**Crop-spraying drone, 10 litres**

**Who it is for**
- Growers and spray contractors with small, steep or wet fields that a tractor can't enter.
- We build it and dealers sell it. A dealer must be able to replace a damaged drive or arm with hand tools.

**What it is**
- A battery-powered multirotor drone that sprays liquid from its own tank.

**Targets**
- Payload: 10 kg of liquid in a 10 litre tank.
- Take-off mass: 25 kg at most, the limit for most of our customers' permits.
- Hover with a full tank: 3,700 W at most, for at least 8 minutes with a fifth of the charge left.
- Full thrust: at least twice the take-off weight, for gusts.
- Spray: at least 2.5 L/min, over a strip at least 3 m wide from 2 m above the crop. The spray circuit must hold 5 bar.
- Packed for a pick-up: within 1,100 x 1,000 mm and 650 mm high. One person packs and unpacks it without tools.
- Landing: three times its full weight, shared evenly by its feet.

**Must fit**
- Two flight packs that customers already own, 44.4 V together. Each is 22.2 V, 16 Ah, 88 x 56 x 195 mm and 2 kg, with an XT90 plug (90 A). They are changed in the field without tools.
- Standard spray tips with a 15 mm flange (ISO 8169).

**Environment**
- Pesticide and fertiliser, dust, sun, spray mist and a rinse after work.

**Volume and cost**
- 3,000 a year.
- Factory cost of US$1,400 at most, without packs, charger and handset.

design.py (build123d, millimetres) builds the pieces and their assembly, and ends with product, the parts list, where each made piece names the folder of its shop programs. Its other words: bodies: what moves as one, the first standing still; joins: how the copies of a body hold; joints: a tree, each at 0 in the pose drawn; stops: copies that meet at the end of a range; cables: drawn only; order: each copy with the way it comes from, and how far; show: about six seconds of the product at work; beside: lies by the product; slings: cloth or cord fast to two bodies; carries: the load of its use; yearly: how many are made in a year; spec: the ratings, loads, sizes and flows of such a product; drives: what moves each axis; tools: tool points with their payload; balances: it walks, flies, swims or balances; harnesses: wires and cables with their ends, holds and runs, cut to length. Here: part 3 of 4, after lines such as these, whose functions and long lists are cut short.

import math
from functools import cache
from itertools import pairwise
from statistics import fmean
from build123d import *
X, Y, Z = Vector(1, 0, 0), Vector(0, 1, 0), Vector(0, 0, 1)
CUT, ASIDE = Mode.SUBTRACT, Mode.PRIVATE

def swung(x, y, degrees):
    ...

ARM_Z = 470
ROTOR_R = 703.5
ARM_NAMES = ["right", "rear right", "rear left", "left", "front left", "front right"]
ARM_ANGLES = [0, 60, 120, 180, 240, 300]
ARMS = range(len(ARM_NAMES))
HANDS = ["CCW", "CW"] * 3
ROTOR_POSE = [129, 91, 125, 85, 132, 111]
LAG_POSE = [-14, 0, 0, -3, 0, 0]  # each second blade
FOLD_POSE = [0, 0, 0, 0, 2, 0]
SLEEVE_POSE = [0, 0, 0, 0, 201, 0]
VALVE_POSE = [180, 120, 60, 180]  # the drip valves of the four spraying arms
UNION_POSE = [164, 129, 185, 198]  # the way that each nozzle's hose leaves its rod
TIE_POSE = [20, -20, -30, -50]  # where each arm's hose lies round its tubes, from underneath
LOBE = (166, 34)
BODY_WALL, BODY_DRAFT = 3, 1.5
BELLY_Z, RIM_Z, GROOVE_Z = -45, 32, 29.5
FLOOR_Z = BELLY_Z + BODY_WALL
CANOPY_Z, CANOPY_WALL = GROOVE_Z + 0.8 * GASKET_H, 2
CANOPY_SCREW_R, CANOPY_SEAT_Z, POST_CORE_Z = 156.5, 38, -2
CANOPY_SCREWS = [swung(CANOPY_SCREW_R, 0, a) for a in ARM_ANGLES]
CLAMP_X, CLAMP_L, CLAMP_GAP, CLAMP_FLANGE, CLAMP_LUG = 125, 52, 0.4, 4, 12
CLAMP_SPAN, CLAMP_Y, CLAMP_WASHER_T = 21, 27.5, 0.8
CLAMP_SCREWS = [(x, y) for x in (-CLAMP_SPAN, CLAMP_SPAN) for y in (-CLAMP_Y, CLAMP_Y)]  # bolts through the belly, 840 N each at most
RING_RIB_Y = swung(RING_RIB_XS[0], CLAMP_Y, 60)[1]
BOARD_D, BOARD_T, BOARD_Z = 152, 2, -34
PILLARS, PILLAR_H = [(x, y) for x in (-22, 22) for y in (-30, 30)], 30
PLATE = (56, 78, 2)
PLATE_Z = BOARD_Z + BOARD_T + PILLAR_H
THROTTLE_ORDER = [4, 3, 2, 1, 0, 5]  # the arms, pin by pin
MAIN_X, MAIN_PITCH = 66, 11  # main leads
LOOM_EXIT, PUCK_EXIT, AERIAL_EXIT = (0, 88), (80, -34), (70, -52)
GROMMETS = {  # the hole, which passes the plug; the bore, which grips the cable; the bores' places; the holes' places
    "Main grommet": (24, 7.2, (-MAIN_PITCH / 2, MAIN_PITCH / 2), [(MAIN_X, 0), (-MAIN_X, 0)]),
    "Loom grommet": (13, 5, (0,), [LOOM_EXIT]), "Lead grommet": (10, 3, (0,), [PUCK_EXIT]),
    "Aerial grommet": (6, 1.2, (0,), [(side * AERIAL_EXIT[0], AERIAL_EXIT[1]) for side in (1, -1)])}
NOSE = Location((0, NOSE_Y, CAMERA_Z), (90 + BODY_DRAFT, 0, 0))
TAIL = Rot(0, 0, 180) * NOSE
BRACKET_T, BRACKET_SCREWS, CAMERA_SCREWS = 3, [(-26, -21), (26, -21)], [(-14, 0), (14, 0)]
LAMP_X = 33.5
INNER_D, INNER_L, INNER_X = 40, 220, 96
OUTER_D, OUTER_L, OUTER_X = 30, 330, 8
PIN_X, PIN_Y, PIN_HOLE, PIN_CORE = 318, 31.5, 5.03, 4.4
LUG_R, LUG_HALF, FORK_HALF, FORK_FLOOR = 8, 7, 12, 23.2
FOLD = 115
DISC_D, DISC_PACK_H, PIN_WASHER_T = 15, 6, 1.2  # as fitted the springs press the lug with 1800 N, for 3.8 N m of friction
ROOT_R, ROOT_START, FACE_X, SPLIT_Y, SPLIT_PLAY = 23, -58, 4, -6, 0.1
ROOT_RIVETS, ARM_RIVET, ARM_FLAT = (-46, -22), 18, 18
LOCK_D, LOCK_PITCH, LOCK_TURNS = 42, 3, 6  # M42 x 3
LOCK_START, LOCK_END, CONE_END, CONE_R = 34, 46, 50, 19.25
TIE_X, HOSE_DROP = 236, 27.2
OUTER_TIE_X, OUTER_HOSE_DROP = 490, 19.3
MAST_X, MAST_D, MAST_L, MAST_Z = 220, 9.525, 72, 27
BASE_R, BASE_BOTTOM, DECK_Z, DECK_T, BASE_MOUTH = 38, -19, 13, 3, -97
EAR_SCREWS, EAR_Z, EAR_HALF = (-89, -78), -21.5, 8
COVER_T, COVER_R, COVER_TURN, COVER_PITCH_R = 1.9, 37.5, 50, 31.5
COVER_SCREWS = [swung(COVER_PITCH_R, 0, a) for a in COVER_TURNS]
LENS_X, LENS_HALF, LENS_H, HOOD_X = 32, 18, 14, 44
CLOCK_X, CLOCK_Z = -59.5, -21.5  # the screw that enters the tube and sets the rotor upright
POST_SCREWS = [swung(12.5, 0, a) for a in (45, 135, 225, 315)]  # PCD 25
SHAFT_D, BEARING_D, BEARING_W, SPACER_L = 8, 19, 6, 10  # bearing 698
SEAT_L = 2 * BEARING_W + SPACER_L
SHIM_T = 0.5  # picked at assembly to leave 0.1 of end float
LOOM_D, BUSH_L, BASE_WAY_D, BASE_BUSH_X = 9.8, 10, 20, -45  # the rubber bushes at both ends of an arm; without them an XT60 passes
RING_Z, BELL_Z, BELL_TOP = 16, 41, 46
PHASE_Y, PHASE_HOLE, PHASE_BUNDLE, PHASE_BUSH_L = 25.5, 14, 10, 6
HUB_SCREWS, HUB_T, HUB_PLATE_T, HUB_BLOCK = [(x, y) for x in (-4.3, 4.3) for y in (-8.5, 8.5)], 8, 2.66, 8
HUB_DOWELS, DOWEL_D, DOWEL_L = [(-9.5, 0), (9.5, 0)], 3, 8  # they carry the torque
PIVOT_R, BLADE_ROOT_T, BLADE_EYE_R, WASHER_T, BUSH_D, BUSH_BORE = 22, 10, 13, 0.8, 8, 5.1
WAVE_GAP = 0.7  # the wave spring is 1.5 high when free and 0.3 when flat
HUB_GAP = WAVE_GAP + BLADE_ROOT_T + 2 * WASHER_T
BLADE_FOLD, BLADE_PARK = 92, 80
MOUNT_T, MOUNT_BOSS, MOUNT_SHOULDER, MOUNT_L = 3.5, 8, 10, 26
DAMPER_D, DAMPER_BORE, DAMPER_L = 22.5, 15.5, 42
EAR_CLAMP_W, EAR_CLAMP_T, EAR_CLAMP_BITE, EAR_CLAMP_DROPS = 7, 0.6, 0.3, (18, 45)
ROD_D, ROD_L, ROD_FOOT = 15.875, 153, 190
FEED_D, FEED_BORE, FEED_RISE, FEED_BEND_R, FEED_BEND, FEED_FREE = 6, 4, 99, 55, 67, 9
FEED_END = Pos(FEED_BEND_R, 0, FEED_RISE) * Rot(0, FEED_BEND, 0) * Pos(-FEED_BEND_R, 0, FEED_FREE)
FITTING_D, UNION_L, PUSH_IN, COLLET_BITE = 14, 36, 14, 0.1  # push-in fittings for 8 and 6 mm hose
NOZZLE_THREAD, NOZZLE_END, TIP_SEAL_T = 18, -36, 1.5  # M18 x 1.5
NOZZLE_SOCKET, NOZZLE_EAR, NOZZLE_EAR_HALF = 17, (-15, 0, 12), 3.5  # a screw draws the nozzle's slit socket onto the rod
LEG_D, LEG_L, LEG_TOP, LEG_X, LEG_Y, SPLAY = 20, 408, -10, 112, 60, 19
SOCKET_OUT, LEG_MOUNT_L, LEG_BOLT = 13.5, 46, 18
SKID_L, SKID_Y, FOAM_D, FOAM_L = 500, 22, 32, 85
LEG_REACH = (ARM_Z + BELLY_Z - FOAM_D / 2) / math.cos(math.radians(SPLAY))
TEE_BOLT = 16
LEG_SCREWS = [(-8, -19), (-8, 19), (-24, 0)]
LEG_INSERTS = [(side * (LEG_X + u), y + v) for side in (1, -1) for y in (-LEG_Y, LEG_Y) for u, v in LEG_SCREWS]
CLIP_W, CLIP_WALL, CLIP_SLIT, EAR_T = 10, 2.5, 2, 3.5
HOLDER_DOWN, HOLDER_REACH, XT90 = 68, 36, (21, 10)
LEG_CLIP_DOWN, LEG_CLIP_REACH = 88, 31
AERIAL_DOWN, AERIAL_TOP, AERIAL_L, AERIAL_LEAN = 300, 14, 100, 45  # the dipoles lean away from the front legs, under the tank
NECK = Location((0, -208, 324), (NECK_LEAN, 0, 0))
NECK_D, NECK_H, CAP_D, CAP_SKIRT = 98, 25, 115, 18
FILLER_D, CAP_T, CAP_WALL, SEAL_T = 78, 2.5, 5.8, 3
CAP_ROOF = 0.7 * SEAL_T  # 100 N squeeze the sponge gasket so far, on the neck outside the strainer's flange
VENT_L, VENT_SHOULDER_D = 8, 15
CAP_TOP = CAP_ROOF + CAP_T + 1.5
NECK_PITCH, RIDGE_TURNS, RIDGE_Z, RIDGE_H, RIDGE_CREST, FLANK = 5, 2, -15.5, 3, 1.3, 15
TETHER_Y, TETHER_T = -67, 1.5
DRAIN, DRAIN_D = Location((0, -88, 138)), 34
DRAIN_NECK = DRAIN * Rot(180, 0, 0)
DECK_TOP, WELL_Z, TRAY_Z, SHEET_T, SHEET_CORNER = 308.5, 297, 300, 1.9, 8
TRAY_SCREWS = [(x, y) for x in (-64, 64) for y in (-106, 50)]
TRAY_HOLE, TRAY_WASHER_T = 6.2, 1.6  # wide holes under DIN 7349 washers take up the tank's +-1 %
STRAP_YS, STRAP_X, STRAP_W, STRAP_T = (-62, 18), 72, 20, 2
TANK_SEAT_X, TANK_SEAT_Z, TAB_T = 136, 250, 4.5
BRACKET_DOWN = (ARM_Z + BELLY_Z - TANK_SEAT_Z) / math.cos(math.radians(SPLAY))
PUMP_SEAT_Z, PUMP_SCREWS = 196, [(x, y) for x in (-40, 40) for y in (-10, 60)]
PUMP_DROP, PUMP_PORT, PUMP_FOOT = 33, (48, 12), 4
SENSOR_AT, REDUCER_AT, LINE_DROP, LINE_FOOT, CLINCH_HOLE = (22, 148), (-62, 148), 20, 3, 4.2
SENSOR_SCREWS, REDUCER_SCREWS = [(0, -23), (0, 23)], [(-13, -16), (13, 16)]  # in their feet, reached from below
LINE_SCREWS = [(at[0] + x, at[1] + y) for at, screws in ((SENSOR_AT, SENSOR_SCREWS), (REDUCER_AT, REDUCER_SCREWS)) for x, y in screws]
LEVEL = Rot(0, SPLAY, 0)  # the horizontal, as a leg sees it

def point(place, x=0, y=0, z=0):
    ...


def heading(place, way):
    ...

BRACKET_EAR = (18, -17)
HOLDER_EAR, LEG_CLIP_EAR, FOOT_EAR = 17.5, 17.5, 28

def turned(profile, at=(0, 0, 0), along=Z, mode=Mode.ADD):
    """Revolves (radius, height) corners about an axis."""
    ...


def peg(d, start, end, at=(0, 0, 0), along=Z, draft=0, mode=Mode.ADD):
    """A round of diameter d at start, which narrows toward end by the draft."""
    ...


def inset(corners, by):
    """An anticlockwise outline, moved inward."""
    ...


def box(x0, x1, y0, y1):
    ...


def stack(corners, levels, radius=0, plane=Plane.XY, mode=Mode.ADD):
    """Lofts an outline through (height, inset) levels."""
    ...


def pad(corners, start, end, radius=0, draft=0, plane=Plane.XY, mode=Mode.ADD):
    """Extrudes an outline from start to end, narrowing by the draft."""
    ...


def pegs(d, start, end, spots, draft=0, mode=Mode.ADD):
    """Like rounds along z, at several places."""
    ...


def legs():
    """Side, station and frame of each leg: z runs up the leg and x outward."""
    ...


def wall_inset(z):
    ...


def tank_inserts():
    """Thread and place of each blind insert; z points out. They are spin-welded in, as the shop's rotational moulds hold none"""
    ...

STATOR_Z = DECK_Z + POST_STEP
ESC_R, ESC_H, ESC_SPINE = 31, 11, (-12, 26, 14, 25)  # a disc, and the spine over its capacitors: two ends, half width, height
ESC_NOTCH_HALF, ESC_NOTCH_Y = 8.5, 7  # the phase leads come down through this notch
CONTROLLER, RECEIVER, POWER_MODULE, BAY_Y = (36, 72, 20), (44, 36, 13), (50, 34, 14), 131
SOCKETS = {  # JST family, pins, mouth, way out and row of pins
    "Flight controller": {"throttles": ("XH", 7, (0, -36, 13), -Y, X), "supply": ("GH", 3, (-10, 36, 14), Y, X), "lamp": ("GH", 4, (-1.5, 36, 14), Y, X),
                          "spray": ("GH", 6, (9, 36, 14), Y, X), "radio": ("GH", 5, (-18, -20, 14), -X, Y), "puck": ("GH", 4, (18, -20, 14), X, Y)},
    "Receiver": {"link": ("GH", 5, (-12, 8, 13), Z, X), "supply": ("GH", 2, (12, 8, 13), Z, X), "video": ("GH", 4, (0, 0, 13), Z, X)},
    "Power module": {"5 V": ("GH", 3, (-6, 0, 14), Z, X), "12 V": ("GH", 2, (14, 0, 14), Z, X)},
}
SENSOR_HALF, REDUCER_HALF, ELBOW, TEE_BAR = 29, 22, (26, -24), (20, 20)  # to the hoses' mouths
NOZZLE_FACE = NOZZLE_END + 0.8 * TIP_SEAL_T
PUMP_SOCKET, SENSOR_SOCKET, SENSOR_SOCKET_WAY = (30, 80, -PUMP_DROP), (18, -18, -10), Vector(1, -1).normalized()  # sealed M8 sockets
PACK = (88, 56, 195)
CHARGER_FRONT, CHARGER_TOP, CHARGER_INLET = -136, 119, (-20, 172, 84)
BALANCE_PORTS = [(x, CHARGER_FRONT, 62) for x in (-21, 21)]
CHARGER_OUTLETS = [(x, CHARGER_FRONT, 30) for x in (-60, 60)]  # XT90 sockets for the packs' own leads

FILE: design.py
@cache
def make_nozzle_body():
    r = NOZZLE_THREAD / 2
    with BuildPart() as nozzle:
        turned([(0, NOZZLE_SOCKET), (11, NOZZLE_SOCKET), (11, 0), (9.5, -1), (9.5, -21), (12.5, -22), (12.5, -25), (r, -25), (r, NOZZLE_FACE), (0, NOZZLE_FACE)])
        turned([(0, 0), (8.5, 0), (8.5, 13), (14, 14), (14, 27), (12, 29), (6.5, 29), (6, 39), (0, 39)], (0, 0, -9), X)  # drip valve
        pad(box(NOZZLE_EAR[0] - 4, -8, -NOZZLE_EAR_HALF, NOZZLE_EAR_HALF), NOZZLE_EAR[2] - 4, NOZZLE_EAR[2] + 4, 1)
        peg(3.2, -NOZZLE_EAR_HALF, NOZZLE_EAR_HALF, NOZZLE_EAR, Y, mode=CUT)
        pad(box(NOZZLE_EAR[0] - 5, 0, -0.6, 0.6), 1, NOZZLE_SOCKET, mode=CUT)
        peg(ROD_D, 0, NOZZLE_SOCKET, mode=CUT)
        peg(FEED_D - COLLET_BITE, 0, -PUSH_IN, mode=CUT)
        peg(5, NOZZLE_END, 0, mode=CUT)
    return nozzle.part


@cache
def make_nozzle_tip():  # ISO 8169 tip, flange 15
    with BuildPart() as tip:
        turned([(2.5, 0), (7.5, 0), (7.5, -2), (4.8, -2), (4.8, -11), (3, -14), (0.6, -14), (0.6, -11), (2.5, -9)])
        pad([(0, -12), (-1, -14), (1, -14)], -5, 5, plane=Plane.YZ, mode=CUT)
    return tip.part


@cache
def make_vent():
    shoulder, head = VENT_SHOULDER_D / 2, TETHER_T + 0.3  # the shoulder seats on the cap, and the tether turns round it
    with BuildPart() as vent:
        turned([(1, -VENT_L), (6, -VENT_L), (6, 0), (shoulder, 0), (shoulder, head), (11.5, head), (11, head + 2), (7, head + 3.5), (1, head + 4)])
    return vent.part


@cache
def make_strainer():
    r, flange = FILLER_D / 2, CAP_ROOF - 0.5
    with BuildPart() as strainer:
        turned([(r - 1.3, flange), (r + 4, flange), (r + 4, 0), (r - 0.3, 0), (r - 4, -48), (0, -48), (0, -47), (r - 4.8, -47)])
        with Locations((0, 0, -48)), GridLocations(10, 10, 5, 5):
            Box(7, 7, 4, mode=CUT)
    return strainer.part


@cache
def make_strap():
    x = STRAP_X + STRAP_T / 2
    loop = [(-x, -STRAP_T), (x, -STRAP_T), (x, 7), (55, 11), (20, 9), (-15, 24), (-42, 40), (-62, 34), (-x, 14)]
    with BuildPart() as strap:
        pad(loop, -STRAP_W / 2, STRAP_W / 2, 1.5, plane=Plane.XZ)
        pad(inset(loop, STRAP_T), -STRAP_W / 2, STRAP_W / 2, plane=Plane.XZ, mode=CUT)
    return strap.part


@cache
def make_pack():
    w, t, h = PACK
    with BuildPart() as pack:
        pad(box(-w / 2, w / 2, -t / 2, t / 2), 0, h)
        fillet(pack.edges(), 5)
    return pack.part


@cache
def make_pack_plug():
    w, t = XT90
    with BuildPart() as plug:
        pad(box(-w / 2, w / 2, -t / 2, t / 2), -2, 18, 1.5)
        pad(inset(box(-w / 2, w / 2, -t / 2, t / 2), 1.25), -2, -12, 1)
        pegs(4.5, -12, -3, [(-MAIN_PITCH / 2, 0), (MAIN_PITCH / 2, 0)], mode=CUT)
    return plug.part


@cache
def make_balance_plug():  # JST XH, 7 pins
    with BuildPart() as plug:
        pad(box(-10, 10, -3, 3), -5, 5)
        pegs(1.2, -5, 0, [(2.5 * n, 0) for n in range(-3, 4)], mode=CUT)
    return plug.part


@cache
def make_balance_socket():  # takes a pack's JST XH plug
    with BuildPart() as socket:
        pad(box(-12, 12, -5, 5), -10, 10, 2)
        pad(box(-10.1, 10.1, -3.1, 3.1), -10, -3, mode=CUT)
        pegs(0.7, -3, -8, [(2.5 * n, 0) for n in range(-3, 4)])
    return socket.part


@cache
def make_mains_plug():
    with BuildPart() as plug:
        stack(box(-18, 18, -12, 12), [(-14, 0), (8, 0), (24, 6.5), (40, 7.5)], 4)
        pegs(4.8, -14, -33, [(-9.5, 0), (9.5, 0)])
    return plug.part


@cache
def make_charger():
    panel, front, top = Plane((0, -120, 103), x_dir=X, z_dir=(0, -1, 1)), CHARGER_FRONT, CHARGER_TOP
    with BuildPart() as handle:
        pad([(-100, top - 1), (128, top - 1), (128, top + 6), (84, 146), (-56, 146), (-100, top + 6)], -15, 15, 3, plane=Plane.YZ)
        pad([(-70, top - 1), (98, top - 1), (78, 137), (-50, 137)], -15, 15, plane=Plane.YZ, mode=CUT)
        pad(box(-14, 14, -98, 126), top - 2, 150, 13, mode=Mode.INTERSECT)
    with BuildPart() as charger:
        pad([(front, 0), (-front, 0), (-front, top), (-104, top), (front, 87)], -100, 100, plane=Plane.YZ)
        fillet(charger.edges().filter_by(Axis.Y), 10)
        add(handle.part)
        pegs(7, top, top - 3, box(-50, 50, -96, 120), mode=CUT)  # screw wells
        for z in (14, 46, 74):
            pad(box(-101, 101, front - 1, front + 1.5), z, z + 2, mode=CUT)  # seams of the front
        with Locations(panel):
            with Locations((-44, 9), (44, 9)):
                Box(64, 16, 4, mode=CUT)
            with Locations([(side * x, -11) for side in (-1, 1) for x in (17, 36, 55, 74)] + [(0, 9)]):
                Cylinder(5.5, 4)
        with Locations(BALANCE_PORTS):
            Box(20, 10, 5.9, mode=CUT)
        with Locations(CHARGER_OUTLETS):
            Box(XT90[0] - 2.4, 20, XT90[1] - 2.4, mode=CUT)
        for x, y, z in CHARGER_OUTLETS:
            for side in (-1, 1):
                peg(4.5, 2, 10, (x + side * MAIN_PITCH / 2, y, z), Y)
        with Locations(CHARGER_INLET):
            Box(24, 40, 17, align=(Align.CENTER, Align.MAX, Align.CENTER))
    return charger.part


@cache
def make_handset():
    with BuildPart() as handset:
        stack(box(-95, 95, -76, 76), [(0, 8), (10, 0), (30, 0), (38, 6)], 18)
        pad(box(-62, 62, -66, 8), 37, 38, 2, mode=CUT)  # screen
        for x in (-54, 54):
            turned([(0, 38), (20, 38), (19, 41), (14, 41), (8, 39), (2.5, 43), (2.5, 56), (5, 57), (5, 64), (0, 65)], (x, 42, 0))
        for x in (-20, 0, 20):
            peg(9, 38, 40, (x, 32, 0))
        for x, way in ((-55, Vector(0.62, 0.78, 0)), (60, Y)):
            peg(12, 70, 96, (x, 0, 24), Y)
            peg(9, -3, 140, (x, 92, 24), way, 0.8)  # aerials
    return handset.part


# ---- Assembly: each copy is put down once, with its body, its joins and its way in
# Each screw without a nylon-insert nut goes in with threadlocker, which the joins leave out

places, bodies, joins, order, joints, stops, drives = {}, {"frame": []}, [], [], [], [], []
BODY = Pos(0, 0, ARM_Z)
FLIP = Rot(180, 0, 0)


def aim(at, way):
    """A place whose z points along way."""
    return Location(Plane(tuple(at), z_dir=tuple(way)))


def put(piece, place, body="frame", way=Z, travel=60, join=None, steps=order, **how):
    places.setdefault(piece, []).append(place)
    copy = f"{piece}-{len(places[piece])}"
    bodies.setdefault(body, []).append(copy)
    if join:
        joins.append([copy, *join])
    if way is None:
        steps[-1]["put"].append(copy)
    else:
        steps.append({"put": [copy], **({} if {"in_place", "path"} & set(how) else {"from": heading(place, way), "travel": travel}), **how})
    return copy


def bolt(screw, nut, place, grip, body="frame", steps=order):
    """A bolt along the place's z through a grip that is centred there."""
    put(screw, place * Pos(0, 0, grip / 2), body, steps=steps)
    put(nut, place * FLIP * Pos(0, 0, grip / 2), body, travel=15, steps=steps)


def pinch(clip_place, ear_x, body="frame", side=1):
    bolt("Screw M3x16", "Nut M3", clip_place * aim((ear_x, 0, CLIP_W / 2), Y * side), CLIP_SLIT + 2 * EAR_T - 0.04, body)


def rivet(place, through, body="frame"):
    copy = put("Blind rivet", place, body, travel=12)
    joins.extend([copy, piece, "stake"] for piece in through)


def group(name, steps=order):
    steps.append({"group": name, "steps": []})
    return steps[-1]["steps"]


def arm_frames(k):
    """Frames of an arm at the centre, at its fixed and its moving hinge half, and at its motor."""
    arm = BODY * Rot(0, 0, ARM_ANGLES[k])
    root = arm * Pos(PIN_X, 0, 0)
    barrel = root * Pos(0, PIN_Y, 0) * Rot(0, 0, FOLD_POSE[k]) * Pos(0, -PIN_Y, 0)
    return arm, root, barrel, barrel * Pos(ROTOR_R - PIN_X, 0, 0)


def hanging(x):
    """A place on an arm whose z runs outward and whose x points down."""
    return Pos(x, 0, 0) * Rot(0, 90, 0)


def assemble_body():
    put("Body", BODY)
    held = dict(travel=15, join=("Body-1", "press"))  # knurled inserts, melted in
    for x, y in LEG_INSERTS:
        put("Insert M4", BODY * Pos(x, y, BELLY_Z) * FLIP, **held)
    for spots, z in ((CANOPY_SCREWS, CANOPY_SEAT_Z), (PILLARS, BOARD_Z)):
        for x, y in spots:
            put("Insert M3", BODY * Pos(x, y, z), **held)
    put("Distribution board", BODY * Pos(0, 0, BOARD_Z), travel=90)
    for x, y in PILLARS:
        put("Pillar", BODY * Pos(x, y, BOARD_Z + BOARD_T))


def assemble_inner_tube(k):
    arm = arm_frames(k)[0]
    put("Inner tube", arm * Pos(INNER_X, 0, 0), way=X, travel=80)
    clamp = arm * Pos(CLAMP_X, 0, 0)
    put("Arm clamp", clamp)
    for x, y in CLAMP_SCREWS:
        for place, fastener, travel in ((clamp * Pos(x, y, CLAMP_LUG), "Bolt M4x65", 90), (clamp * Pos(x, y, BELLY_Z) * FLIP, "Nut M4", 15)):
            put("Washer M4", place, travel=travel)
            put(fastener, place * Pos(0, 0, CLAMP_WASHER_T), travel=travel)


def assemble_legs():
    for side, y, leg in legs():
        put("Leg mount", leg, way=Vector(heading(LEVEL, -Z)))
        for u, v in LEG_SCREWS:
            put("Screw M4x14", leg * LEVEL * Pos(u, v, -TAB_T) * FLIP)
        tube_copy = put("Leg", leg * Pos(0, 0, LEG_TOP), way=-Z)
        bolt("Bolt M4x35", "Nut M4", leg * aim((0, 0, LEG_TOP - LEG_BOLT), X), 2 * SOCKET_OUT + 0.45)
        if y > 0:
            for holder, held, place, reach, ear in (
                    ("Plug holder", "Battery socket", leg * Pos(0, 0, -HOLDER_DOWN) * Rot(0, 0, -35 * side), HOLDER_REACH, HOLDER_EAR),
                    ("Leg hose clip", "Hose tee", leg * Pos(0, 0, -LEG_CLIP_DOWN) * Rot(0, 0, 90 * side), LEG_CLIP_REACH, LEG_CLIP_EAR)):
                clamp = put(holder, place, way=-Z, travel=LEG_L, join=(tube_copy, "clamp"))
                put(held, place * Pos(reach, 0, 0) * Rot(0, 0, -90 * side * (held == "Hose tee")), travel=34, join=(clamp, "clamp"))
                pinch(place, ear, side=-side)


def assemble_skids():
    for n, (side, y, leg) in enumerate(legs(), 1):
        if y < 0:
            place = leg * Pos(0, 0, -AERIAL_DOWN) * Rot(0, 0, -90 * side)
            clamp = put("Leg hose clip", place, way=-Z, travel=140, join=(f"Leg-{n}", "clamp"))
            put("Aerial", place * Pos(LEG_CLIP_REACH, 0, 0), way=-Z, travel=20, join=(clamp, "clamp"))
            pinch(place, LEG_CLIP_EAR, side=side)
        tee = leg * Pos(0, 0, -LEG_REACH) * Rot(0, 0, 0 if side * y > 0 else 180)
        put("Skid tee", tee, way=-Z)
        bolt("Bolt M4x35", "Nut M4", leg * aim((0, 0, LEG_TOP - LEG_L + LEG_BOLT), X), 2 * SOCKET_OUT)
    for side, _, leg in legs()[::2]:
        skid = Pos(point(leg, z=-LEG_REACH)[0], 0, FOAM_D / 2) * Rot(0, -side * SPLAY, 0)
        tube_copy = put("Skid", skid, way=-Y, travel=SKID_L)
        for end in (-1, 1):
            bolt("Bolt M4x35", "Nut M4", skid * aim((0, end * (LEG_Y + TEE_BOLT), 0), X * side), 2 * SOCKET_OUT)
            put("Skid foam", skid * aim((0, SKID_Y + end * (SKID_L / 2 - FOAM_L), 0), Y * end), travel=FOAM_L + 5, join=(tube_copy, "press"))
            put("Skid plug", skid * aim((0, SKID_Y + end * SKID_L / 2, 0), Y * end), travel=15, join=(tube_copy, "press"))


PUMP = Pos(0, 0, PUMP_SEAT_Z - SHEET_T)


def assemble_tank():
    steps = group("tank")
    tank = put("Tank", Location(), steps=steps)
    for thread, place in tank_inserts():
        put(f"Weld plug M{thread}", place, travel=15, join=(tank, "weld"), steps=steps)
        put(f"Tank insert M{thread}", place, way=None, steps=steps)
    put("Filler neck", NECK, join=(tank, "weld"), steps=steps)
    put("Drain neck", DRAIN_NECK, join=(tank, "weld"), steps=steps)
    put("Battery tray", Pos(0, 0, TRAY_Z), steps=steps)
    for y in STRAP_YS:
        put("Battery strap", Pos(0, y, (TRAY_Z + WELL_Z + STRAP_T) / 2), steps=steps, in_place="threaded")  # shut in between tray and tank
    for x, y in TRAY_SCREWS:
        put("Tray washer", Pos(x, y, TRAY_Z + SHEET_T), steps=steps)
        put("Screw M4x10", Pos(x, y, TRAY_Z + SHEET_T + TRAY_WASHER_T), steps=steps)
    cap = group("drain cap", steps)
    put("Drain cap", DRAIN_NECK, steps=cap)
    put("Drain gasket", DRAIN_NECK * Pos(0, 0, CAP_ROOF - SEAL_T), way=-Z, steps=cap)
    steps.append({"put": ["@drain cap"], "from": [0, 0, -1], "travel": 24, "lead": NECK_PITCH, "at": point(DRAIN)})
    put("Outlet elbow", DRAIN, way=-Z, steps=steps)
    line = group("pump plate", steps)
    plate = put("Pump plate", PUMP, steps=line)
    for x, y in LINE_SCREWS:
        put("Clinch nut", PUMP * Pos(x, y, SHEET_T), join=(plate, "press"), steps=line)
    # The link hose is pushed into the sensor, and the tee slides along the plate onto it before its screws go in.
    for piece, at, way, screws in (("Flow sensor", SENSOR_AT, -Z, SENSOR_SCREWS), ("Reducing tee", REDUCER_AT, -X, REDUCER_SCREWS)):
        put(piece, PUMP * Pos(*at), way=way, steps=line)
        for x, y in screws:
            put("Screw M3x8", PUMP * Pos(*at) * Pos(x, y, -LINE_FOOT) * FLIP, steps=line)
    steps.append({"put": ["@pump plate"], "from": [0, 0, -1], "travel": 80})
    put("Pump", PUMP, way=-Z, travel=80, steps=steps)
    put("Pump rotor", PUMP * Pos(0, 0, -PUMP_DROP), "pump rotor", None, steps=steps)
    for x, y in PUMP_SCREWS:
        put("Screw M4x14", PUMP * Pos(x, y, -PUMP_FOOT) * FLIP, travel=20, steps=steps)
    put("Strainer", NECK, steps=steps)
    cap = group("filler cap", steps)
    put("Filler cap", NECK, "filler cap", steps=cap)
    put("Filler gasket", NECK * Pos(0, 0, CAP_ROOF - SEAL_T), "filler cap", -Z, join=("Filler cap-1", "press"), steps=cap)
    steps.append({"put": ["@filler cap"], "from": heading(NECK, Z), "travel": 24, "lead": NECK_PITCH, "at": point(NECK)})
    put("Tether", NECK, steps=steps)
    put("Screw M4x10", NECK * Pos(0, TETHER_Y, TETHER_T - NECK_H), steps=steps)
    put("Vent", NECK * Pos(0, 0, CAP_TOP), "filler cap", steps=steps)
    order.append({"put": ["@tank"], "from": [0, -1, 0], "travel": 420})
    for n, (side, y, leg) in enumerate(legs(), 1):
        put("Tank bracket", leg * Pos(0, 0, -BRACKET_DOWN), way=-Z, travel=260, join=(f"Leg-{n}", "clamp"))
        put("Screw M6x12", Pos(side * TANK_SEAT_X, y, TANK_SEAT_Z - TAB_T) * FLIP, travel=30)
        bolt("Screw M4x20", "Nut M4", leg * aim((BRACKET_EAR[0], 0, BRACKET_EAR[1] - BRACKET_DOWN), Y * side * y), 12.26)
    joints.append({"name": "pump", "type": "hinge", "on": "frame", "moves": "pump rotor", "at": point(PUMP, 0, 46, -PUMP_DROP), "axis": [0, 1, 0]})
    joints.append({"name": "filler cap", "type": "screw", "on": "frame", "moves": "filler cap", "at": point(NECK), "axis": heading(NECK, Z),
                   "pitch": NECK_PITCH, "range": [0, 1800], "comes_out": True})
    drives.append({"joint": "pump", "by": ["Pump-1", "Pump rotor-1"], "rated": 0.12, "peak": 0.25, "speed": 4514 * 6})

def assemble_arm(k):
    arm, root, barrel, motor = arm_frames(k)
    name, n = ARM_NAMES[k], k + 1
    outer, sleeve, inner = f"{name} arm", f"{name} sleeve", f"Inner tube-{n}"
    put("Root seal", arm * hanging(LOBE[0] - wall_inset(-26)), travel=160, join=(inner, "press"))
    if k == 0:
        foot = arm * hanging(MAST_X - CLIP_W / 2) * Rot(0, 0, 90)
        put("Mast foot", foot, travel=110, join=(inner, "clamp"))
        pinch(foot, FOOT_EAR)
        put("Mast", arm * Pos(MAST_X, 0, MAST_Z), join=("Mast foot-1", "glue"))
        put("Satellite puck", arm * Pos(MAST_X, 0, MAST_Z + MAST_L), join=("Mast-1", "glue"))
    if k < len(VALVE_POSE):
        put("Hose tie", arm * hanging(TIE_X) * Rot(0, 0, TIE_POSE[k]), join=(inner, "tie"), travel=90)
    fixed = put("Hinge root", root, way=X, join=(inner, "glue"))
    for x in ROOT_RIVETS:
        for side in (-1, 1):
            rivet(root * aim((x, side * ROOT_R, 0), Y * side), (fixed, inner))
    moving = put("Hinge barrel", barrel, outer, X)
    put("Pin washer", root * Pos(0, PIN_Y, FORK_HALF))
    put("Hinge pin", root * Pos(0, PIN_Y, FORK_HALF + PIN_WASHER_T))
    for piece, drop in (("Hinge disc spring", 0), ("Nut M5", DISC_PACK_H)):  # the nut sets the fork's friction, which holds a folded arm
        put(piece, root * Pos(0, PIN_Y, -FORK_HALF - drop) * FLIP, travel=15)
    tube_copy = put("Outer tube", barrel * Pos(OUTER_X, 0, 0), outer, X, 80, join=(moving, "glue"))
    for side in (-1, 1):
        rivet(barrel * aim((ARM_RIVET, 0, side * ARM_FLAT), Z * side), (moving, tube_copy), outer)
    screwed = dict(path=[heading(barrel, X * far) for far in (LOCK_TURNS * LOCK_PITCH, OUTER_L)], lead=LOCK_PITCH, at=point(barrel))
    put("Lock sleeve", barrel * hanging(LOCK_START + SLEEVE_POSE[k]), sleeve, travel=OUTER_L, **({} if SLEEVE_POSE[k] else screwed))
    lock = {"name": f"{name} lock", "on": outer, "moves": sleeve, "at": point(barrel, LOCK_START + SLEEVE_POSE[k] + 6), "axis": heading(barrel, X)}
    if SLEEVE_POSE[k]:
        joints.append({**lock, "type": "turn-slide", "range": {"slide": [-SLEEVE_POSE[k], 0], "turn": [-360 * LOCK_TURNS, 0]},
                       "after": {f"{name} fold": -FOLD_POSE[k]}})
    else:
        joints.append({**lock, "type": "screw", "pitch": LOCK_PITCH, "range": [0, 360 * LOCK_TURNS], "comes_out": True})
    ahead = (k + 1) % len(ARM_NAMES)  # the arms fold together, each outside the next one's hinge
    joints.append({"name": f"{name} fold", "type": "hinge", "on": "frame", "moves": outer, "at": point(root, 0, PIN_Y), "axis": [0, 0, 1],
                   "range": [-FOLD_POSE[k], FOLD - FOLD_POSE[k]], "holds_by": [f"Hinge root-{n}", f"Hinge barrel-{n}"],
                   "after": {**unlocked(k), **parked(k), **unlocked(ahead), **parked(ahead), f"{ARM_NAMES[ahead]} fold": 60}})
    for angle in (0, FOLD):
        stops.append({"joint": f"{name} fold", "at": angle - FOLD_POSE[k], "between": [f"Hinge root-{n}", f"Hinge barrel-{n}"]})


def unlocked(k):
    return {} if SLEEVE_POSE[k] else {f"{ARM_NAMES[k]} lock": 360 * LOCK_TURNS}


def parked(k):
    """Hub across the arm, and both blades laid back over it."""
    name = ARM_NAMES[k]
    return {f"{name} rotor": ARM_ANGLES[k] + FOLD_POSE[k] + 90 - ROTOR_POSE[k], f"{name} blade 1": BLADE_PARK, f"{name} blade 2": -BLADE_PARK - LAG_POSE[k]}


def rotor_frame(k):
    return arm_frames(k)[3] * Rot(0, 0, ROTOR_POSE[k] - ARM_ANGLES[k] - FOLD_POSE[k])


def assemble_drop_rod(k, under):
    name, outer = f"{ARM_NAMES[k]} drop rod", f"{ARM_NAMES[k]} arm"
    steps, foot = group(name), under * Pos(0, 0, -ROD_FOOT)
    slot_side, valve_side = (foot * Rot(0, 0, pose[k]) for pose in (UNION_POSE, VALVE_POSE))
    mount = put("Rod mount", under, outer, steps=steps)
    damper = put("Rod damper", under * Pos(0, 0, -MOUNT_SHOULDER - DAMPER_L), outer, -Z, join=(mount, "press"), steps=steps)
    rod = put("Drop rod", slot_side, outer, -Z, join=(damper, "press"), steps=steps)
    for drop in EAR_CLAMP_DROPS:
        put("Ear clamp", under * Pos(0, 0, -drop) * Rot(0, 0, 90 - ARM_ANGLES[k]), outer, -Z, ROD_FOOT, join=(damper, "crimp"), steps=steps)
    nozzle = put("Nozzle body", valve_side, outer, -Z, join=(rod, "clamp"), steps=steps)
    bolt("Screw M3x12", "Nut M3", valve_side * aim(NOZZLE_EAR, Y), 2 * NOZZLE_EAR_HALF, outer, steps)
    feed = put("Nozzle hose", slot_side, outer, join=(nozzle, "press"), steps=steps, in_place="threaded")
    put("Hose union", slot_side * FEED_END, outer, travel=20, join=(feed, "press"), steps=steps)
    for piece in ("Tip gasket", "Nozzle tip", "Nozzle cap"):
        put(piece, foot * Pos(0, 0, NOZZLE_END) * Rot(0, 0, -ARM_ANGLES[k]), outer, -Z, steps=steps)
    order.append({"put": [f"@{name}"], "from": [0, 0, -1], "travel": 10})
    for x, y in COVER_SCREWS[::2]:
        put("Screw M3x16", under * Pos(x, y, -MOUNT_BOSS) * FLIP, outer)


def assemble_drive(k):
    motor, rotor = arm_frames(k)[3], rotor_frame(k)
    name = ARM_NAMES[k]
    outer, turning = f"{name} arm", f"{name} rotor"
    drive = group(f"{name} drive")
    base = put("Motor base", motor, outer, join=(f"Outer tube-{k + 1}", "clamp"), steps=drive)
    steps = group(f"{name} motor", drive)
    post = put("Stator post", motor * Pos(0, 0, DECK_Z), outer, steps=steps)
    for z in (DECK_Z + SEAT_L - BEARING_W, DECK_Z):
        put("Bearing outer ring", motor * Pos(0, 0, z), outer, -Z, join=(post, "press"), steps=steps)
        put("Bearing inner ring", motor * Pos(0, 0, z), turning, None, join=(f"Shaft-{k + 1}", "press"), steps=steps)
        if z > DECK_Z:
            put("Bearing spacer", motor * Pos(0, 0, DECK_Z + BEARING_W), outer, -Z, steps=steps)
            put("Inner spacer", motor * Pos(0, 0, DECK_Z + BEARING_W), turning, -Z, steps=steps)
    stator = put("Stator", motor * Pos(0, 0, STATOR_Z), outer, join=(post, "glue"), steps=steps)
    # The rotor is built and balanced by itself. Its shaft then leads it over the stator, with an anvil under the lower inner ring.
    spun = group(turning, steps)
    bell = put("Bell", rotor, turning, steps=spun)
    put("Shaft", rotor * Pos(0, 0, DECK_Z), turning, join=(bell, "press"), steps=spun)
    for x, y in HUB_DOWELS:
        put("Hub dowel", rotor * Pos(x, y, BELL_TOP - DOWEL_L / 2), turning, join=(bell, "press"), steps=spun)
    magnets = put("Magnet ring", rotor * Pos(0, 0, RING_Z), turning, -Z, join=(bell, "glue"), steps=spun)
    steps.append({"put": [f"@{turning}"], "from": [0, 0, 1], "travel": 40})
    put("Shaft shim", rotor * Pos(0, 0, DECK_Z - SHIM_T), turning, -Z, 10, steps=steps)
    put("Shaft clip", rotor * Pos(0, 0, DECK_Z - SHIM_T - 0.95), turning, -X, 20, steps=steps)
    drive.append({"put": [f"@{name} motor"], "from": [0, 0, 1], "travel": 30})
    for x, y in POST_SCREWS:
        put("Screw M3x8", motor * Pos(x, y, DECK_Z - DECK_T) * FLIP, outer, steps=drive)
    put("Phase bush", motor * Pos(0, PHASE_Y, DECK_Z - (DECK_T + PHASE_BUSH_L) / 2), outer, -Z, 40, join=(base, "press"), steps=drive)
    put("Lamp lens", motor * Pos(LENS_X, 0, BASE_BOTTOM) * Location(Plane.YZ), outer, -Y, join=(base, "glue"), steps=drive)
    unit = put("Speed controller", motor * Pos(0, 0, BASE_BOTTOM), outer, -Z, 40, join=(base, "glue"), steps=drive)
    put("Base bush", motor * hanging(BASE_BUSH_X), outer, -Z, 70, join=(base, "press"), steps=drive)
    put("Joint potting", motor * Pos(0, 0, BASE_BOTTOM), outer, join=(unit, "glue"), steps=drive, in_place="poured")
    under = motor * Pos(0, 0, BASE_BOTTOM - COVER_T)
    put("Base cover", under, outer, -Z, 20, steps=drive)
    sprays = k < len(VALVE_POSE)
    for x, y in COVER_SCREWS[1::2] if sprays else COVER_SCREWS:
        put("Screw M3x8", under * Pos(x, y, 0) * FLIP, outer, steps=drive)
    # The loom, with its plugs on, is drawn through the open tubes as the drive goes onto the arm.
    order.append({"put": [f"@{name} drive"], "from": heading(motor, X), "travel": 60})
    put("Screw M4x8", motor * Pos(CLOCK_X, 0, CLOCK_Z) * FLIP, outer)
    for x in EAR_SCREWS:
        put("Screw M3x16", motor * aim((x, EAR_HALF - 0.12, EAR_Z), Y), outer)
    put("Tube bush", arm_frames(k)[0] * hanging(INNER_X), way=-Z, travel=12, join=(f"Inner tube-{k + 1}", "press"))
    if sprays:
        assemble_drop_rod(k, under)
    joints.append({"name": turning, "type": "hinge", "on": outer, "moves": turning, "at": point(motor, z=DECK_Z + SEAT_L / 2), "axis": [0, 0, 1]})
    # 27.5 kg hover on 45 N a rotor, at 3600 rpm and 1.3 N m; 5400 rpm give 100 N for 2.9 N m
    drives.append({"joint": turning, "by": [stator, magnets], "rated": 1.3, "peak": 3, "speed": 5400 * 6})


def assemble_propeller(k):
    name, hub = ARM_NAMES[k], rotor_frame(k) * Pos(0, 0, BELL_TOP)
    turning, top = f"{name} rotor", HUB_T + HUB_GAP + HUB_PLATE_T
    put("Blade hub", hub, turning)
    pivots = [hub * Rot(0, 0, a) * Pos(PIVOT_R, 0, HUB_T) for a in (0, 180)]
    for n, pivot in enumerate(pivots, 1):
        blade, lag = f"{name} blade {n}", LAG_POSE[k] * (n - 1)
        put("Blade bush", pivot, turning)
        put("Blade wave washer", pivot, turning)
        washer = put("Blade washer", pivot * Pos(0, 0, WAVE_GAP), turning)
        copy = put(f"Blade {HANDS[k]}", pivot * Pos(0, 0, (HUB_GAP + WAVE_GAP) / 2) * Rot(0, 0, lag), blade)
        put("Blade washer", pivot * Pos(0, 0, HUB_GAP - WASHER_T), turning)
        joints.append({"name": blade, "type": "hinge", "on": turning, "moves": blade, "at": point(pivot, z=HUB_GAP / 2), "axis": [0, 0, 1],
                       "range": [-BLADE_FOLD - lag, BLADE_FOLD - lag], "holds_by": [washer, copy]})
    put("Hub plate", hub * Pos(0, 0, HUB_T + HUB_GAP), turning)
    for x in (-PIVOT_R, PIVOT_R):
        put("Blade bolt", hub * Pos(x, 0, top), turning)
    for x, y in HUB_SCREWS:
        put("Screw M3x30", hub * Pos(x, y, top), turning)


def assemble_avionics():
    put("Controller plate", BODY * Pos(0, 0, PLATE_Z))
    for x, y in PILLARS:
        put("Screw M3x8", BODY * Pos(x, y, PLATE_Z + PLATE[2]))
    put("Flight controller", BODY * Pos(0, 0, PLATE_Z + PLATE[2]), join=("Controller plate-1", "glue"))
    put("Receiver", BODY * Pos(0, -BAY_Y, FLOOR_Z), travel=90, join=("Body-1", "glue"))
    put("Power module", BODY * Pos(0, BAY_Y, FLOOR_Z), travel=90, join=("Body-1", "glue"))
    put("Status lamp", BODY * TAIL, join=("Body-1", "glue"))
    steps, nose = group("camera"), BODY * NOSE
    put("Camera bracket", nose, steps=steps)
    put("Camera", nose * Pos(0, 0, BRACKET_T), steps=steps)
    for x in (-LAMP_X, LAMP_X):
        put("Lamp reflector", nose * Pos(x, 0, BRACKET_T), way=None, steps=steps)
    for x, y in CAMERA_SCREWS:
        put("Camera screw", nose * Pos(x, y, 0) * FLIP, steps=steps)
    order.append({"put": ["@camera"], "from": heading(nose, Z), "travel": 30})
    for x, y in BRACKET_SCREWS:
        bolt("Screw M3x12", "Nut M3", nose * Pos(x, y, (BRACKET_T - BODY_WALL) / 2), BRACKET_T + BODY_WALL)
    for piece, (*_, spots) in GROMMETS.items():
        for x, y in spots:
            put(piece, BODY * Pos(x, y, BELLY_Z), way=-Z, travel=8, join=("Body-1", "press"))
    put("Lead grommet", nose * Pos(0, 0, -BODY_WALL), way=-Z, travel=8, join=("Body-1", "press"))
    put("Canopy gasket", BODY * Pos(0, 0, GROOVE_Z))
    put("Canopy", BODY)
    for x, y in CANOPY_SCREWS:
        put("Screw M3x8", BODY * Pos(x, y, CANOPY_SEAT_Z + CANOPY_WALL))


# The packs stand by their charger. For flight they lie on edge on the tray, under its straps, and plug into the sockets on the rear legs.
PACK_SPOTS, CHARGER_AT, HANDSET_AT = [(-50, -488), (22, -430)], (216, -463), (-168, -594)

assemble_body()
for arm_number in ARMS:
    assemble_inner_tube(arm_number)
assemble_legs()
assemble_tank()
assemble_skids()
for arm_number in ARMS:
    assemble_arm(arm_number)
    assemble_drive(arm_number)
assemble_avionics()
for arm_number in ARMS:
    assemble_propeller(arm_number)
beside = [put("Battery pack", Pos(*at)) for at in PACK_SPOTS] + [put("Charger", Pos(*CHARGER_AT)), put("Handset", Pos(*HANDSET_AT))]


# ---- Wiring and hoses
# 44.4 V, 79 A in hover with a full tank: two 6-cell packs, each on its XT90 socket, are put in series on the board (J1 to J4).
#   The packs have no cut-out of their own: the flight controller watches their voltage, and the charger each cell's through its balance leads.
#   J11 to J16 feed the speed controllers (12.8 A in hover, 19 A in a gust at 1.3 g, 43 A for a moment). They have no fuses, as one that
#   opened would stop a rotor in flight: each controller limits its own current. The motors' phases carry 24.5 A at rated torque.
#   Feeds and phases are AWG12 in 200 C silicone, good for 38 A without end.
#   J5 feeds the pump's own controller through a 5 A fuse, J6 the power module through a 3 A fuse.
# 5 V, 3 A from the power module: flight controller, and through it the puck, the status lamp and the flow sensor.
# 12 V, 2 A from the power module: receiver, and through it the camera with its lamps.
# Six throttle lines run from the flight controller to J7, and on from J21 to J26. The drives have no brakes or encoders.
# There is no stop button: the pilot disarms by radio, and isolates the craft at the XT90 sockets.

harnesses, BOARD = [], "Distribution board-1"
DRIVE_AMPS, CLIMB_AMPS, PHASE_AMPS, PUMP_AMPS, MODULE_AMPS = 12.8, 19, 24.5, 1.4, 0.4
PACK_AMPS, PACK_LEAD = round(len(ARM_NAMES) * DRIVE_AMPS + PUMP_AMPS + MODULE_AMPS), 260


def end(copy, by, at, out, row=None, **more):
    """An end of a harness, given in the frame of the copy that it sits on."""
    piece, number = copy.rsplit("-", 1)
    place = places[piece][int(number) - 1]
    return {"on": copy, "by": by, "at": point(place, *at), "out": heading(place, out), **({"row": heading(place, row)} if row else {}), **more}


def plugged(module, socket):
    family, pins, *where = SOCKETS[module][socket]
    return end(f"{module}-1", f"JST {family} {pins}", *where)


def hold(place, at, along, **how):
    return {"at": point(place, *at), "along": heading(place, Vector(along).normalized()), **how}


def grommet(copy, y=0, way=-Z):
    """A hold in a grommet, which closes round the laid cable."""
    piece, number = copy.rsplit("-", 1)
    return hold(places[piece][int(number) - 1], (0, y, BODY_WALL / 2), way, by=copy, after=copy)


def on_rib(x, side, way, across):
    """A dab of silicone on the ring rib, at the nose or the tail."""
    return hold(BODY, (x, side * RING_RIB_Y, across / 2), way, by="glue", on="Body-1")


def led(place, *spots):
    return [point(place, *spot) for spot in spots]


def harness(name, after, ends, runs, holds=None, **lines):
    harnesses.append({"name": name[0].upper() + name[1:], "after": after, "ends": ends, "holds": holds or {}, "runs": runs, **lines})


def wires(start, finish, size, *lines):
    """Pin for pin, from (net, colour, amps)."""
    return [[net, f"{start}.{pin}", f"{finish}.{pin}", f"{size} {colour}", amps] for pin, (net, colour, amps) in enumerate(lines, 1)]


def cable(start, finish, d, *lines, first=1):
    cores = [[net, str(first + n), str(1 + n), colour, amps] for n, (net, colour, amps) in enumerate(lines)]
    return [{"kind": f"{len(lines)}x0.14 screened cable", "d": d, "from": start, "to": finish, "cores": cores}]


def supply(net, amps):
    return (net, "red", amps), ("GND", "black", amps)


def hose(name, after, d, start, finish, way, holds=None):
    harness(f"{name} hose", after, {"a": start, "b": finish}, [["a", *way, "b"]], holds,
            cables=[{"kind": f"PU hose {d}x{0.75 * d:g} clear", "d": d, "from": "a", "to": "b"}])


def wire_main_leads():
    for n, (socket, side, row, net, colour) in enumerate(
            ((1, 1, -1, "VBAT", "red"), (1, 1, 1, "MID", "black"), (2, -1, -1, "MID", "red"), (2, -1, 1, "GND", "black")), 1):
        y = row * MAIN_PITCH / 2
        harness(f"main lead {n}", f"Battery socket-{socket}",
                {"board": {"board": BOARD, "ref": f"J{n}", "out": [0, 0, -1]}, "socket": end(f"Battery socket-{socket}", "solder", (-y, 0, 18), Z)},
                [["board", 9.5, "belly", 138, *led(BODY, (side * 92, y + 6, -74), (side * 130, y + 14, -67)), "socket"]],
                {"belly": grommet(f"Main grommet-{socket}", y)}, wires=wires("board", "socket", "AWG6 silicone", (net, colour, PACK_AMPS)))


def wire_arm(k):
    arm, root, barrel, motor = arm_frames(k)
    unit, tube_bush, base_bush = (f"{piece}-{k + 1}" for piece in ("Speed controller", "Tube bush", "Base bush"))
    way = [*led(arm, (140, -10, 6), (190, 8, 8), (235, -6, -8)), *led(root, (-46, 4, -10), (-22, 6, -10), (2, 6, -3)),
           *led(barrel, (ARM_RIVET, 6, 0), (60, 0, 0))]
    harness(f"{ARM_NAMES[k]} arm loom", unit,
            {"power": {"board": BOARD, "ref": f"J{11 + k}", "after": tube_bush}, "signal": {"board": BOARD, "ref": f"J{21 + k}", "after": tube_bush},
             "drive": end(unit, "lead", (ESC_SPINE[0], 0, -BASE_BOTTOM), -X, Y)},
            [["power", 60, *led(arm, (43, 28, 16)), "fork"], ["signal", 41, "fork"],
             {"via": ["fork", 39, "tube", 614, *way, "base", 28, "drive"], "cover": "braid"}],
            {"fork": hold(arm, (62, 7, 12), (1, -0.5, -0.55)), "tube": hold(arm, (INNER_X + 2, 0, 0), X, by=tube_bush, after=tube_bush),
             "base": hold(motor, (BASE_BUSH_X + BUSH_L / 2, 0, 0), X, by=base_bush, after=base_bush)},
            wires=[["GND", "power.1", "drive.1", "AWG12 silicone black", DRIVE_AMPS], ["VBAT", "power.2", "drive.4", "AWG12 silicone red", DRIVE_AMPS],
                   [f"PWM{k + 1}", "signal.1", "drive.3", "AWG26 silicone white", 0.01], ["GND", "signal.2", "drive.2", "AWG26 silicone black", 0.01]])
    harness(f"{ARM_NAMES[k]} phase leads", unit,
            {"stator": end(f"Stator-{k + 1}", "lead", (0, PHASE_Y, -2.5), -Z, X), "drive": end(unit, "solder", (0, ESC_NOTCH_Y, ESC_H / 2), Y, X)},
            [["stator", 5.5, "deck", 35.5, "drive"]], {"deck": hold(motor, (0, PHASE_Y, DECK_Z - DECK_T / 2), -Z, by=f"Phase bush-{k + 1}")},
            wires=wires("stator", "drive", "AWG12 silicone", *((net, colour, PHASE_AMPS) for net, colour in zip("UVW", ("blue", "yellow", "orange")))))


def wire_avionics():
    fine, controller = "AWG26 silicone", "Flight controller"
    harness("throttle lead", f"{controller}-1", {"board": {"board": BOARD, "ref": "J7"}, "unit": plugged(controller, "throttles")},
            [["board", 42, *led(BODY, (0, -48, 4)), "unit"]],
            wires=wires("board", "unit", fine, *((f"PWM{k + 1}", "white", 0.01) for k in THROTTLE_ORDER), ("GND", "black", 0.06)))
    harness("module feed", "Power module-1",
            {"board": {"board": BOARD, "ref": "J6", "keyed": "label"}, "unit": end("Power module-1", "lead", (-16, 0, POWER_MODULE[2]), Z, X)},
            [["board", 148, *led(BODY, (-28, 72, 30), (-18, 110, 24)), "unit"]],
            wires=wires("board", "unit", "AWG20 silicone", ("GND", "black", MODULE_AMPS), ("VAUX", "red", MODULE_AMPS)))
    harness("5 V lead", "Power module-1", {"a": plugged("Power module", "5 V"), "b": plugged(controller, "supply")},
            [["a", 148, *led(BODY, (-4, 105, 32), (-8, 62, 40)), "b"]],
            wires=wires("a", "b", fine, *supply("+5V", 0.9), ("PACK_VOLTS", "yellow", 0.01)))
    harness("12 V lead", "Power module-1", {"a": plugged("Power module", "12 V"), "b": plugged("Receiver", "supply")},
            [{"via": ["a", 42, "tail", 115, *led(BODY, (16, 45, 25)), "tape", 115, *led(BODY, (14, -45, 25)), "nose", 37, "b"],
              "cover": "twisted"}],
            {"tape": hold(BODY, (12, 0, PLATE_Z + PLATE[2] + CONTROLLER[2] + 1.3), -Y, by="tape", on=f"{controller}-1"),
             "tail": on_rib(14, 1, -Y, 2.2), "nose": on_rib(8, -1, -Y, 2.2)},
            wires=wires("a", "b", fine, *supply("+12V", 0.7)))
    harness("radio lead", "Receiver-1", {"a": plugged("Receiver", "link") | {"keyed": "label"}, "b": plugged(controller, "radio") | {"keyed": "label"}},
            [["a", 38, "rib", 110, *led(BODY, (-40, -45, 14)), "b"]], {"rib": on_rib(-8, -1, Y, 3)},
            wires=wires("a", "b", fine, ("SBUS", "white", 0.01), ("GND", "black", 0.01), ("TX>RX", "yellow", 0.01),
                        ("RX>TX", "green", 0.01), ("GND", "black", 0.01)))
    harness("camera lead", "@camera", {"a": end("Camera-1", "lead", (0, 0, 0), -Z, X), "b": plugged("Receiver", "video")},
            [["a", 4.5, "wall", 53, "b"]], {"wall": grommet("Lead grommet-2")},
            cables=cable("a", "b", 3, *supply("+12V", 0.5), ("VIDEO", "yellow", 0.01), ("LAMPS", "white", 0.01)))
    harness("lamp lead", "Status lamp-1", {"a": end("Status lamp-1", "lead", (0, 0, 0), -Z, X), "b": plugged(controller, "lamp")},
            [["a", 145, *led(BODY, (0, 140, 16), (2, 100, 40), (1, 62, 38)), "b"]],
            wires=wires("a", "b", fine, *supply("+5V", 0.1), ("SCL", "yellow", 0.01), ("SDA", "white", 0.01)))
    harness("puck lead", f"{controller}-1", {"a": end("Satellite puck-1", "lead", (-12, 0, 0.15), -Z, Y), "b": plugged(controller, "puck")},
            [["a", 44, "mast", 260, *led(BODY, (203, -24, 8), (182, -34, -45), (115, -26, -78)), "belly", 95, "b"]],
            {"mast": hold(BODY, (MAST_X - MAST_D / 2 - 1.8, 0, MAST_Z + 30), -Z, tie="Mast-1"), "belly": grommet("Lead grommet-1")},
            cables=cable("a", "b", 3, *supply("+5V", 0.1), ("CAN_H", "yellow", 0.01), ("CAN_L", "green", 0.01)))
    for n, name in ((0, "right"), (2, "left")):
        side, _, leg = legs()[n]
        harness(f"{name} aerial", "Receiver-1",
                {"a": end("Receiver-1", "U.FL", (side * 19, -10, RECEIVER[2]), Z, exit=[0, 1, 0]),
                 "b": end(f"Aerial-{1 + n // 2}", "lead", (0, 0, AERIAL_TOP), Z, X)},
                [["a", 50, "rib", 100, "belly", 125, "upper tie", 146, *led(leg, (0, -17 * side, -BRACKET_DOWN - 10)), "lower tie", 62, "b"]],
                {"rib": on_rib(side * 18, -1, (side * 0.4, 1, 0), 1.6), "belly": grommet(f"Aerial grommet-{1 + n // 2}"),
                 "upper tie": hold(leg, (0, -11 * side, -90), -Z, tie=f"Leg-{n + 1}"),
                 "lower tie": hold(leg, (0, -11 * side, -232), -Z, tie=f"Leg-{n + 1}")}, cables=[{"kind": "coax", "d": 1.13, "from": "a", "to": "b"}])


def wire_pump():
    leg = legs()[1][2]
    down_leg = ["upper fork", 33.5, "belly", 65, "pad", 185, *led(BODY, (84, 82, -74)), *led(leg, (-26, 8, -62), (-20, 11, -90)),
                "upper tie", 103,
                *led(leg, (0, 17, -BRACKET_DOWN - 10)), "lower tie", 115, [165, 78, 160], "lower fork"]
    harness("pump loom", "Flight controller-1",
            {"board": {"board": BOARD, "ref": "J5", "keyed": "label"}, "unit": plugged("Flight controller", "spray"),
             "pump": end("Pump-1", "M8 4", PUMP_SOCKET, X, Y), "sensor": end("Flow sensor-1", "M8 3", SENSOR_SOCKET, SENSOR_SOCKET_WAY, Z)},
            [["board", 125, *led(BODY, (22, 74, 36)), "upper fork"], ["unit", 105, *led(BODY, (10, 66, 38)), "upper fork"], {"via": down_leg, "cover": "braid"},
             ["lower fork", 68, "pump"], ["lower fork", 76, "sensor"]],
            {"upper fork": hold(BODY, (*LOOM_EXIT, -10), -Z), "belly": grommet("Loom grommet-1"),
             "pad": hold(BODY, (55, LOOM_EXIT[1], BELLY_Z - 2.6), X, by="tape", on="Body-1"), "lower fork": hold(PUMP, (124, 82, -22), -X),
             "upper tie": hold(leg, (-3, 12.6, -140), -Z, tie="Leg-2"), "lower tie": hold(leg, (0, 13, -240), -Z, tie="Leg-2")},
            wires=wires("board", "pump", "AWG20 silicone", ("GND", "black", PUMP_AMPS), ("VPUMP", "red", PUMP_AMPS))
            + wires("unit", "sensor", "AWG26 silicone", *supply("+5V", 0.02), ("FLOW", "yellow", 0.01))
            + [["PUMP_PWM", "unit.5", "pump.3", "AWG26 silicone white", 0.01], ["GND", "unit.6", "pump.4", "AWG26 silicone black", 0.01]])


def lay_hoses():
    port_x, port_y, port_z = *PUMP_PORT, -PUMP_DROP - 12
    hose("suction", "@tank", 12, end("Outlet elbow-1", "fitting", (-ELBOW[0], 0, ELBOW[1]), -X), end("Pump-1", "fitting", (-port_x, port_y, port_z), -X),
         [190, [-100, -38, 131]])
    hose("pressure", "@tank", 12, end("Pump-1", "fitting", (port_x, port_y, port_z), X), end("Flow sensor-1", "fitting", (SENSOR_HALF, 0, -LINE_DROP), X),
         [230, [120, 80, 146]])
    hose("link", "Reducing tee-1", 12, end("Flow sensor-1", "fitting", (-SENSOR_HALF, 0, -LINE_DROP), -X),
         end("Reducing tee-1", "fitting", (REDUCER_HALF, 0, -LINE_DROP), X), [SENSOR_AT[0] - SENSOR_HALF - REDUCER_AT[0] - REDUCER_HALF])
    for tee, name, out, way in ((1, "right", Y, [462, [-30, 208, 172], [110, 180, 172], [182, 98, 225]]),
                                (2, "left", -X, [267, [-150, 132, 178], [-181, 96, 225]])):
        hose(f"{name} riser", "@tank", 8, end("Reducing tee-1", "fitting", out * REDUCER_HALF - Z * LINE_DROP, out),
             end(f"Hose tee-{tee}", "fitting", (0, 0, -5), -Z), way)
    # Each arm's hose hangs free, with the slack that the fold takes. Those on the left loop round the outside of the fold, and are tied behind it.
    ways = [[402, (318, 14, -38), (420, 22, -36), (540, 28, -32)],
            [442, (318, -14, -40), (440, -8, -50), (522, 22, -48), (600, 66, -40)],
            [282, (320, -46, -24), (375, -62, -18), "outer tie", 143, (560, -10, -24)],
            [292, (320, -62, -16), (370, -80, -12), (420, -58, -12), "outer tie", 149, (560, -22, -20)]]
    for k, (tee, side, bar) in enumerate(((1, 1, 1), (1, 1, -1), (2, -1, -1), (2, -1, 1))):
        arm, n = arm_frames(k)[0], k + 1
        rise = [175, [side * 185, 74, 388], [side * 188, 36, 430]] if bar > 0 else [197, [side * 82, 114, 356], [side * 80, 148, 412]]
        holds = {"tie": hold(places["Hose tie"][k], (HOSE_DROP, 0, 0), Z, by=f"Hose tie-{n}")}
        if "outer tie" in ways[k]:
            holds["outer tie"] = hold(arm * hanging(OUTER_TIE_X) * Rot(0, 0, TIE_POSE[k]), (OUTER_HOSE_DROP, 0, 0), Z, tie=f"Outer tube-{n}")
        way = [point(arm, *step) if isinstance(step, tuple) else step for step in ways[k]]
        hose(f"{ARM_NAMES[k]} arm", f"@{ARM_NAMES[k]} drop rod", 8, end(f"Hose tee-{tee}", "fitting", (bar * TEE_BAR[0], 0, TEE_BAR[1]), X * bar),
             end(f"Hose union-{n}", "fitting", (0, 0, UNION_L), Z), [*rise, "tie", *way], holds)


wire_main_leads()
for arm_number in ARMS:
    wire_arm(arm_number)
wire_avionics()
wire_pump()
lay_hoses()


# ---- The cords that come with charger and packs lie unplugged

def loose_plug(piece, at, turn, on=None):
    """Lays a plug flat, with its cord leaving toward an angle."""
    way = Vector(swung(1, 0, turn))
    copy = put(piece, Location(Plane(at, x_dir=Z.cross(way), z_dir=way)), way=Y, join=on and (on, "rests"))
    if not on:
        beside.append(copy)
    return copy


def lay_cords():
    cells = [(f"CELL{cell}", "black", 1) for cell in range(7)]
    for n, (plug_at, turn, length) in enumerate((((246, -694, 5), 130, 122), ((197, -716, 5), 68, 134))):
        plug = loose_plug("Balance socket", plug_at, turn)
        harness(f"balance extension {n + 1}", plug,
                {"a": end("Charger-1", "JST XH 7", BALANCE_PORTS[n], -Y, -X, keyed="label"), "b": end(plug, "lead", (0, 0, 10), Z, X, pitch=2.5)},
                [{"via": ["a", length, "b"], "cover": "sleeve"}], wires=wires("a", "b", "AWG24 silicone", *cells))
    for n, row, plug_at, under, way in ((1, 1, (44, -442, 200), "Battery pack-2", [[-88, -448, 218], [-78, -408, 178], [-45, -425, 180], [-28, -452, 208]]),
                                        (2, -1, (142, -350, 124), "Charger-1", [[30, -400, 230]])):
        pack, (x, y) = f"Battery pack-{n}", PACK_SPOTS[n - 1]
        plug = loose_plug("Pack plug", plug_at, 190, under)
        harness(f"pack lead {n}", plug,
                {"a": end(pack, "lead", (-35, 10 * row, PACK[2]), Z, -Y), "b": end(plug, "solder", (0, 0, 18), Z, X, pitch=MAIN_PITCH)},
                [["a", PACK_LEAD, *way, "b"]], wires=wires("a", "b", "AWG6 silicone", ("PACK+", "red", PACK_AMPS), ("PACK-", "black", PACK_AMPS)))
        plug = loose_plug("Balance plug", (x, y - 12 * row, PACK[2] + 3), 180, pack)
        harness(f"balance lead {n}", plug, {"a": end(pack, "lead", (-35, -12 * row, PACK[2]), Z, -Y), "b": end(plug, "lead", (0, 0, 5), Z, X, pitch=2.5)},
                [["a", 42, "b"]], wires=wires("a", "b", "AWG24 silicone", *cells))


lay_cords()
mains_end = end(loose_plug("Mains plug", (58, -545, 12), 66), "mould", (0, 0, 40), -Z)
mains_way = [(point(Pos(*CHARGER_AT), *CHARGER_INLET), Y), ((186, -205, 40), (-0.2, 1, -0.7)), ((132, -126, 3.5), -X), ((30, -265, 3.5), -Y),
             ((100, -390, 3.5), -Y), (mains_end["at"], mains_end["out"])]
cables = [{"d": 6.5, "finish": "black rubber", "through": [["frame", list(at), list(along)] for at, along in mains_way]}]


# ---- Pieces

def thread(male, d, pitch, start, end):
    return {"male": male, "d": d, "pitch": pitch, "from": list(start), "to": list(end)}


def tapped(spots, start, end):
    return [thread(False, 3, 0.5, (x, y, start), (x, y, end)) for x, y in spots]


NYLON, BLACK, MILKY, ANODISED, CARBON = "PA6-GF30", "#1d1d20 plastic", "#d6d3c4 plastic", "#1b1b1e anodised", "#202024 plastic"
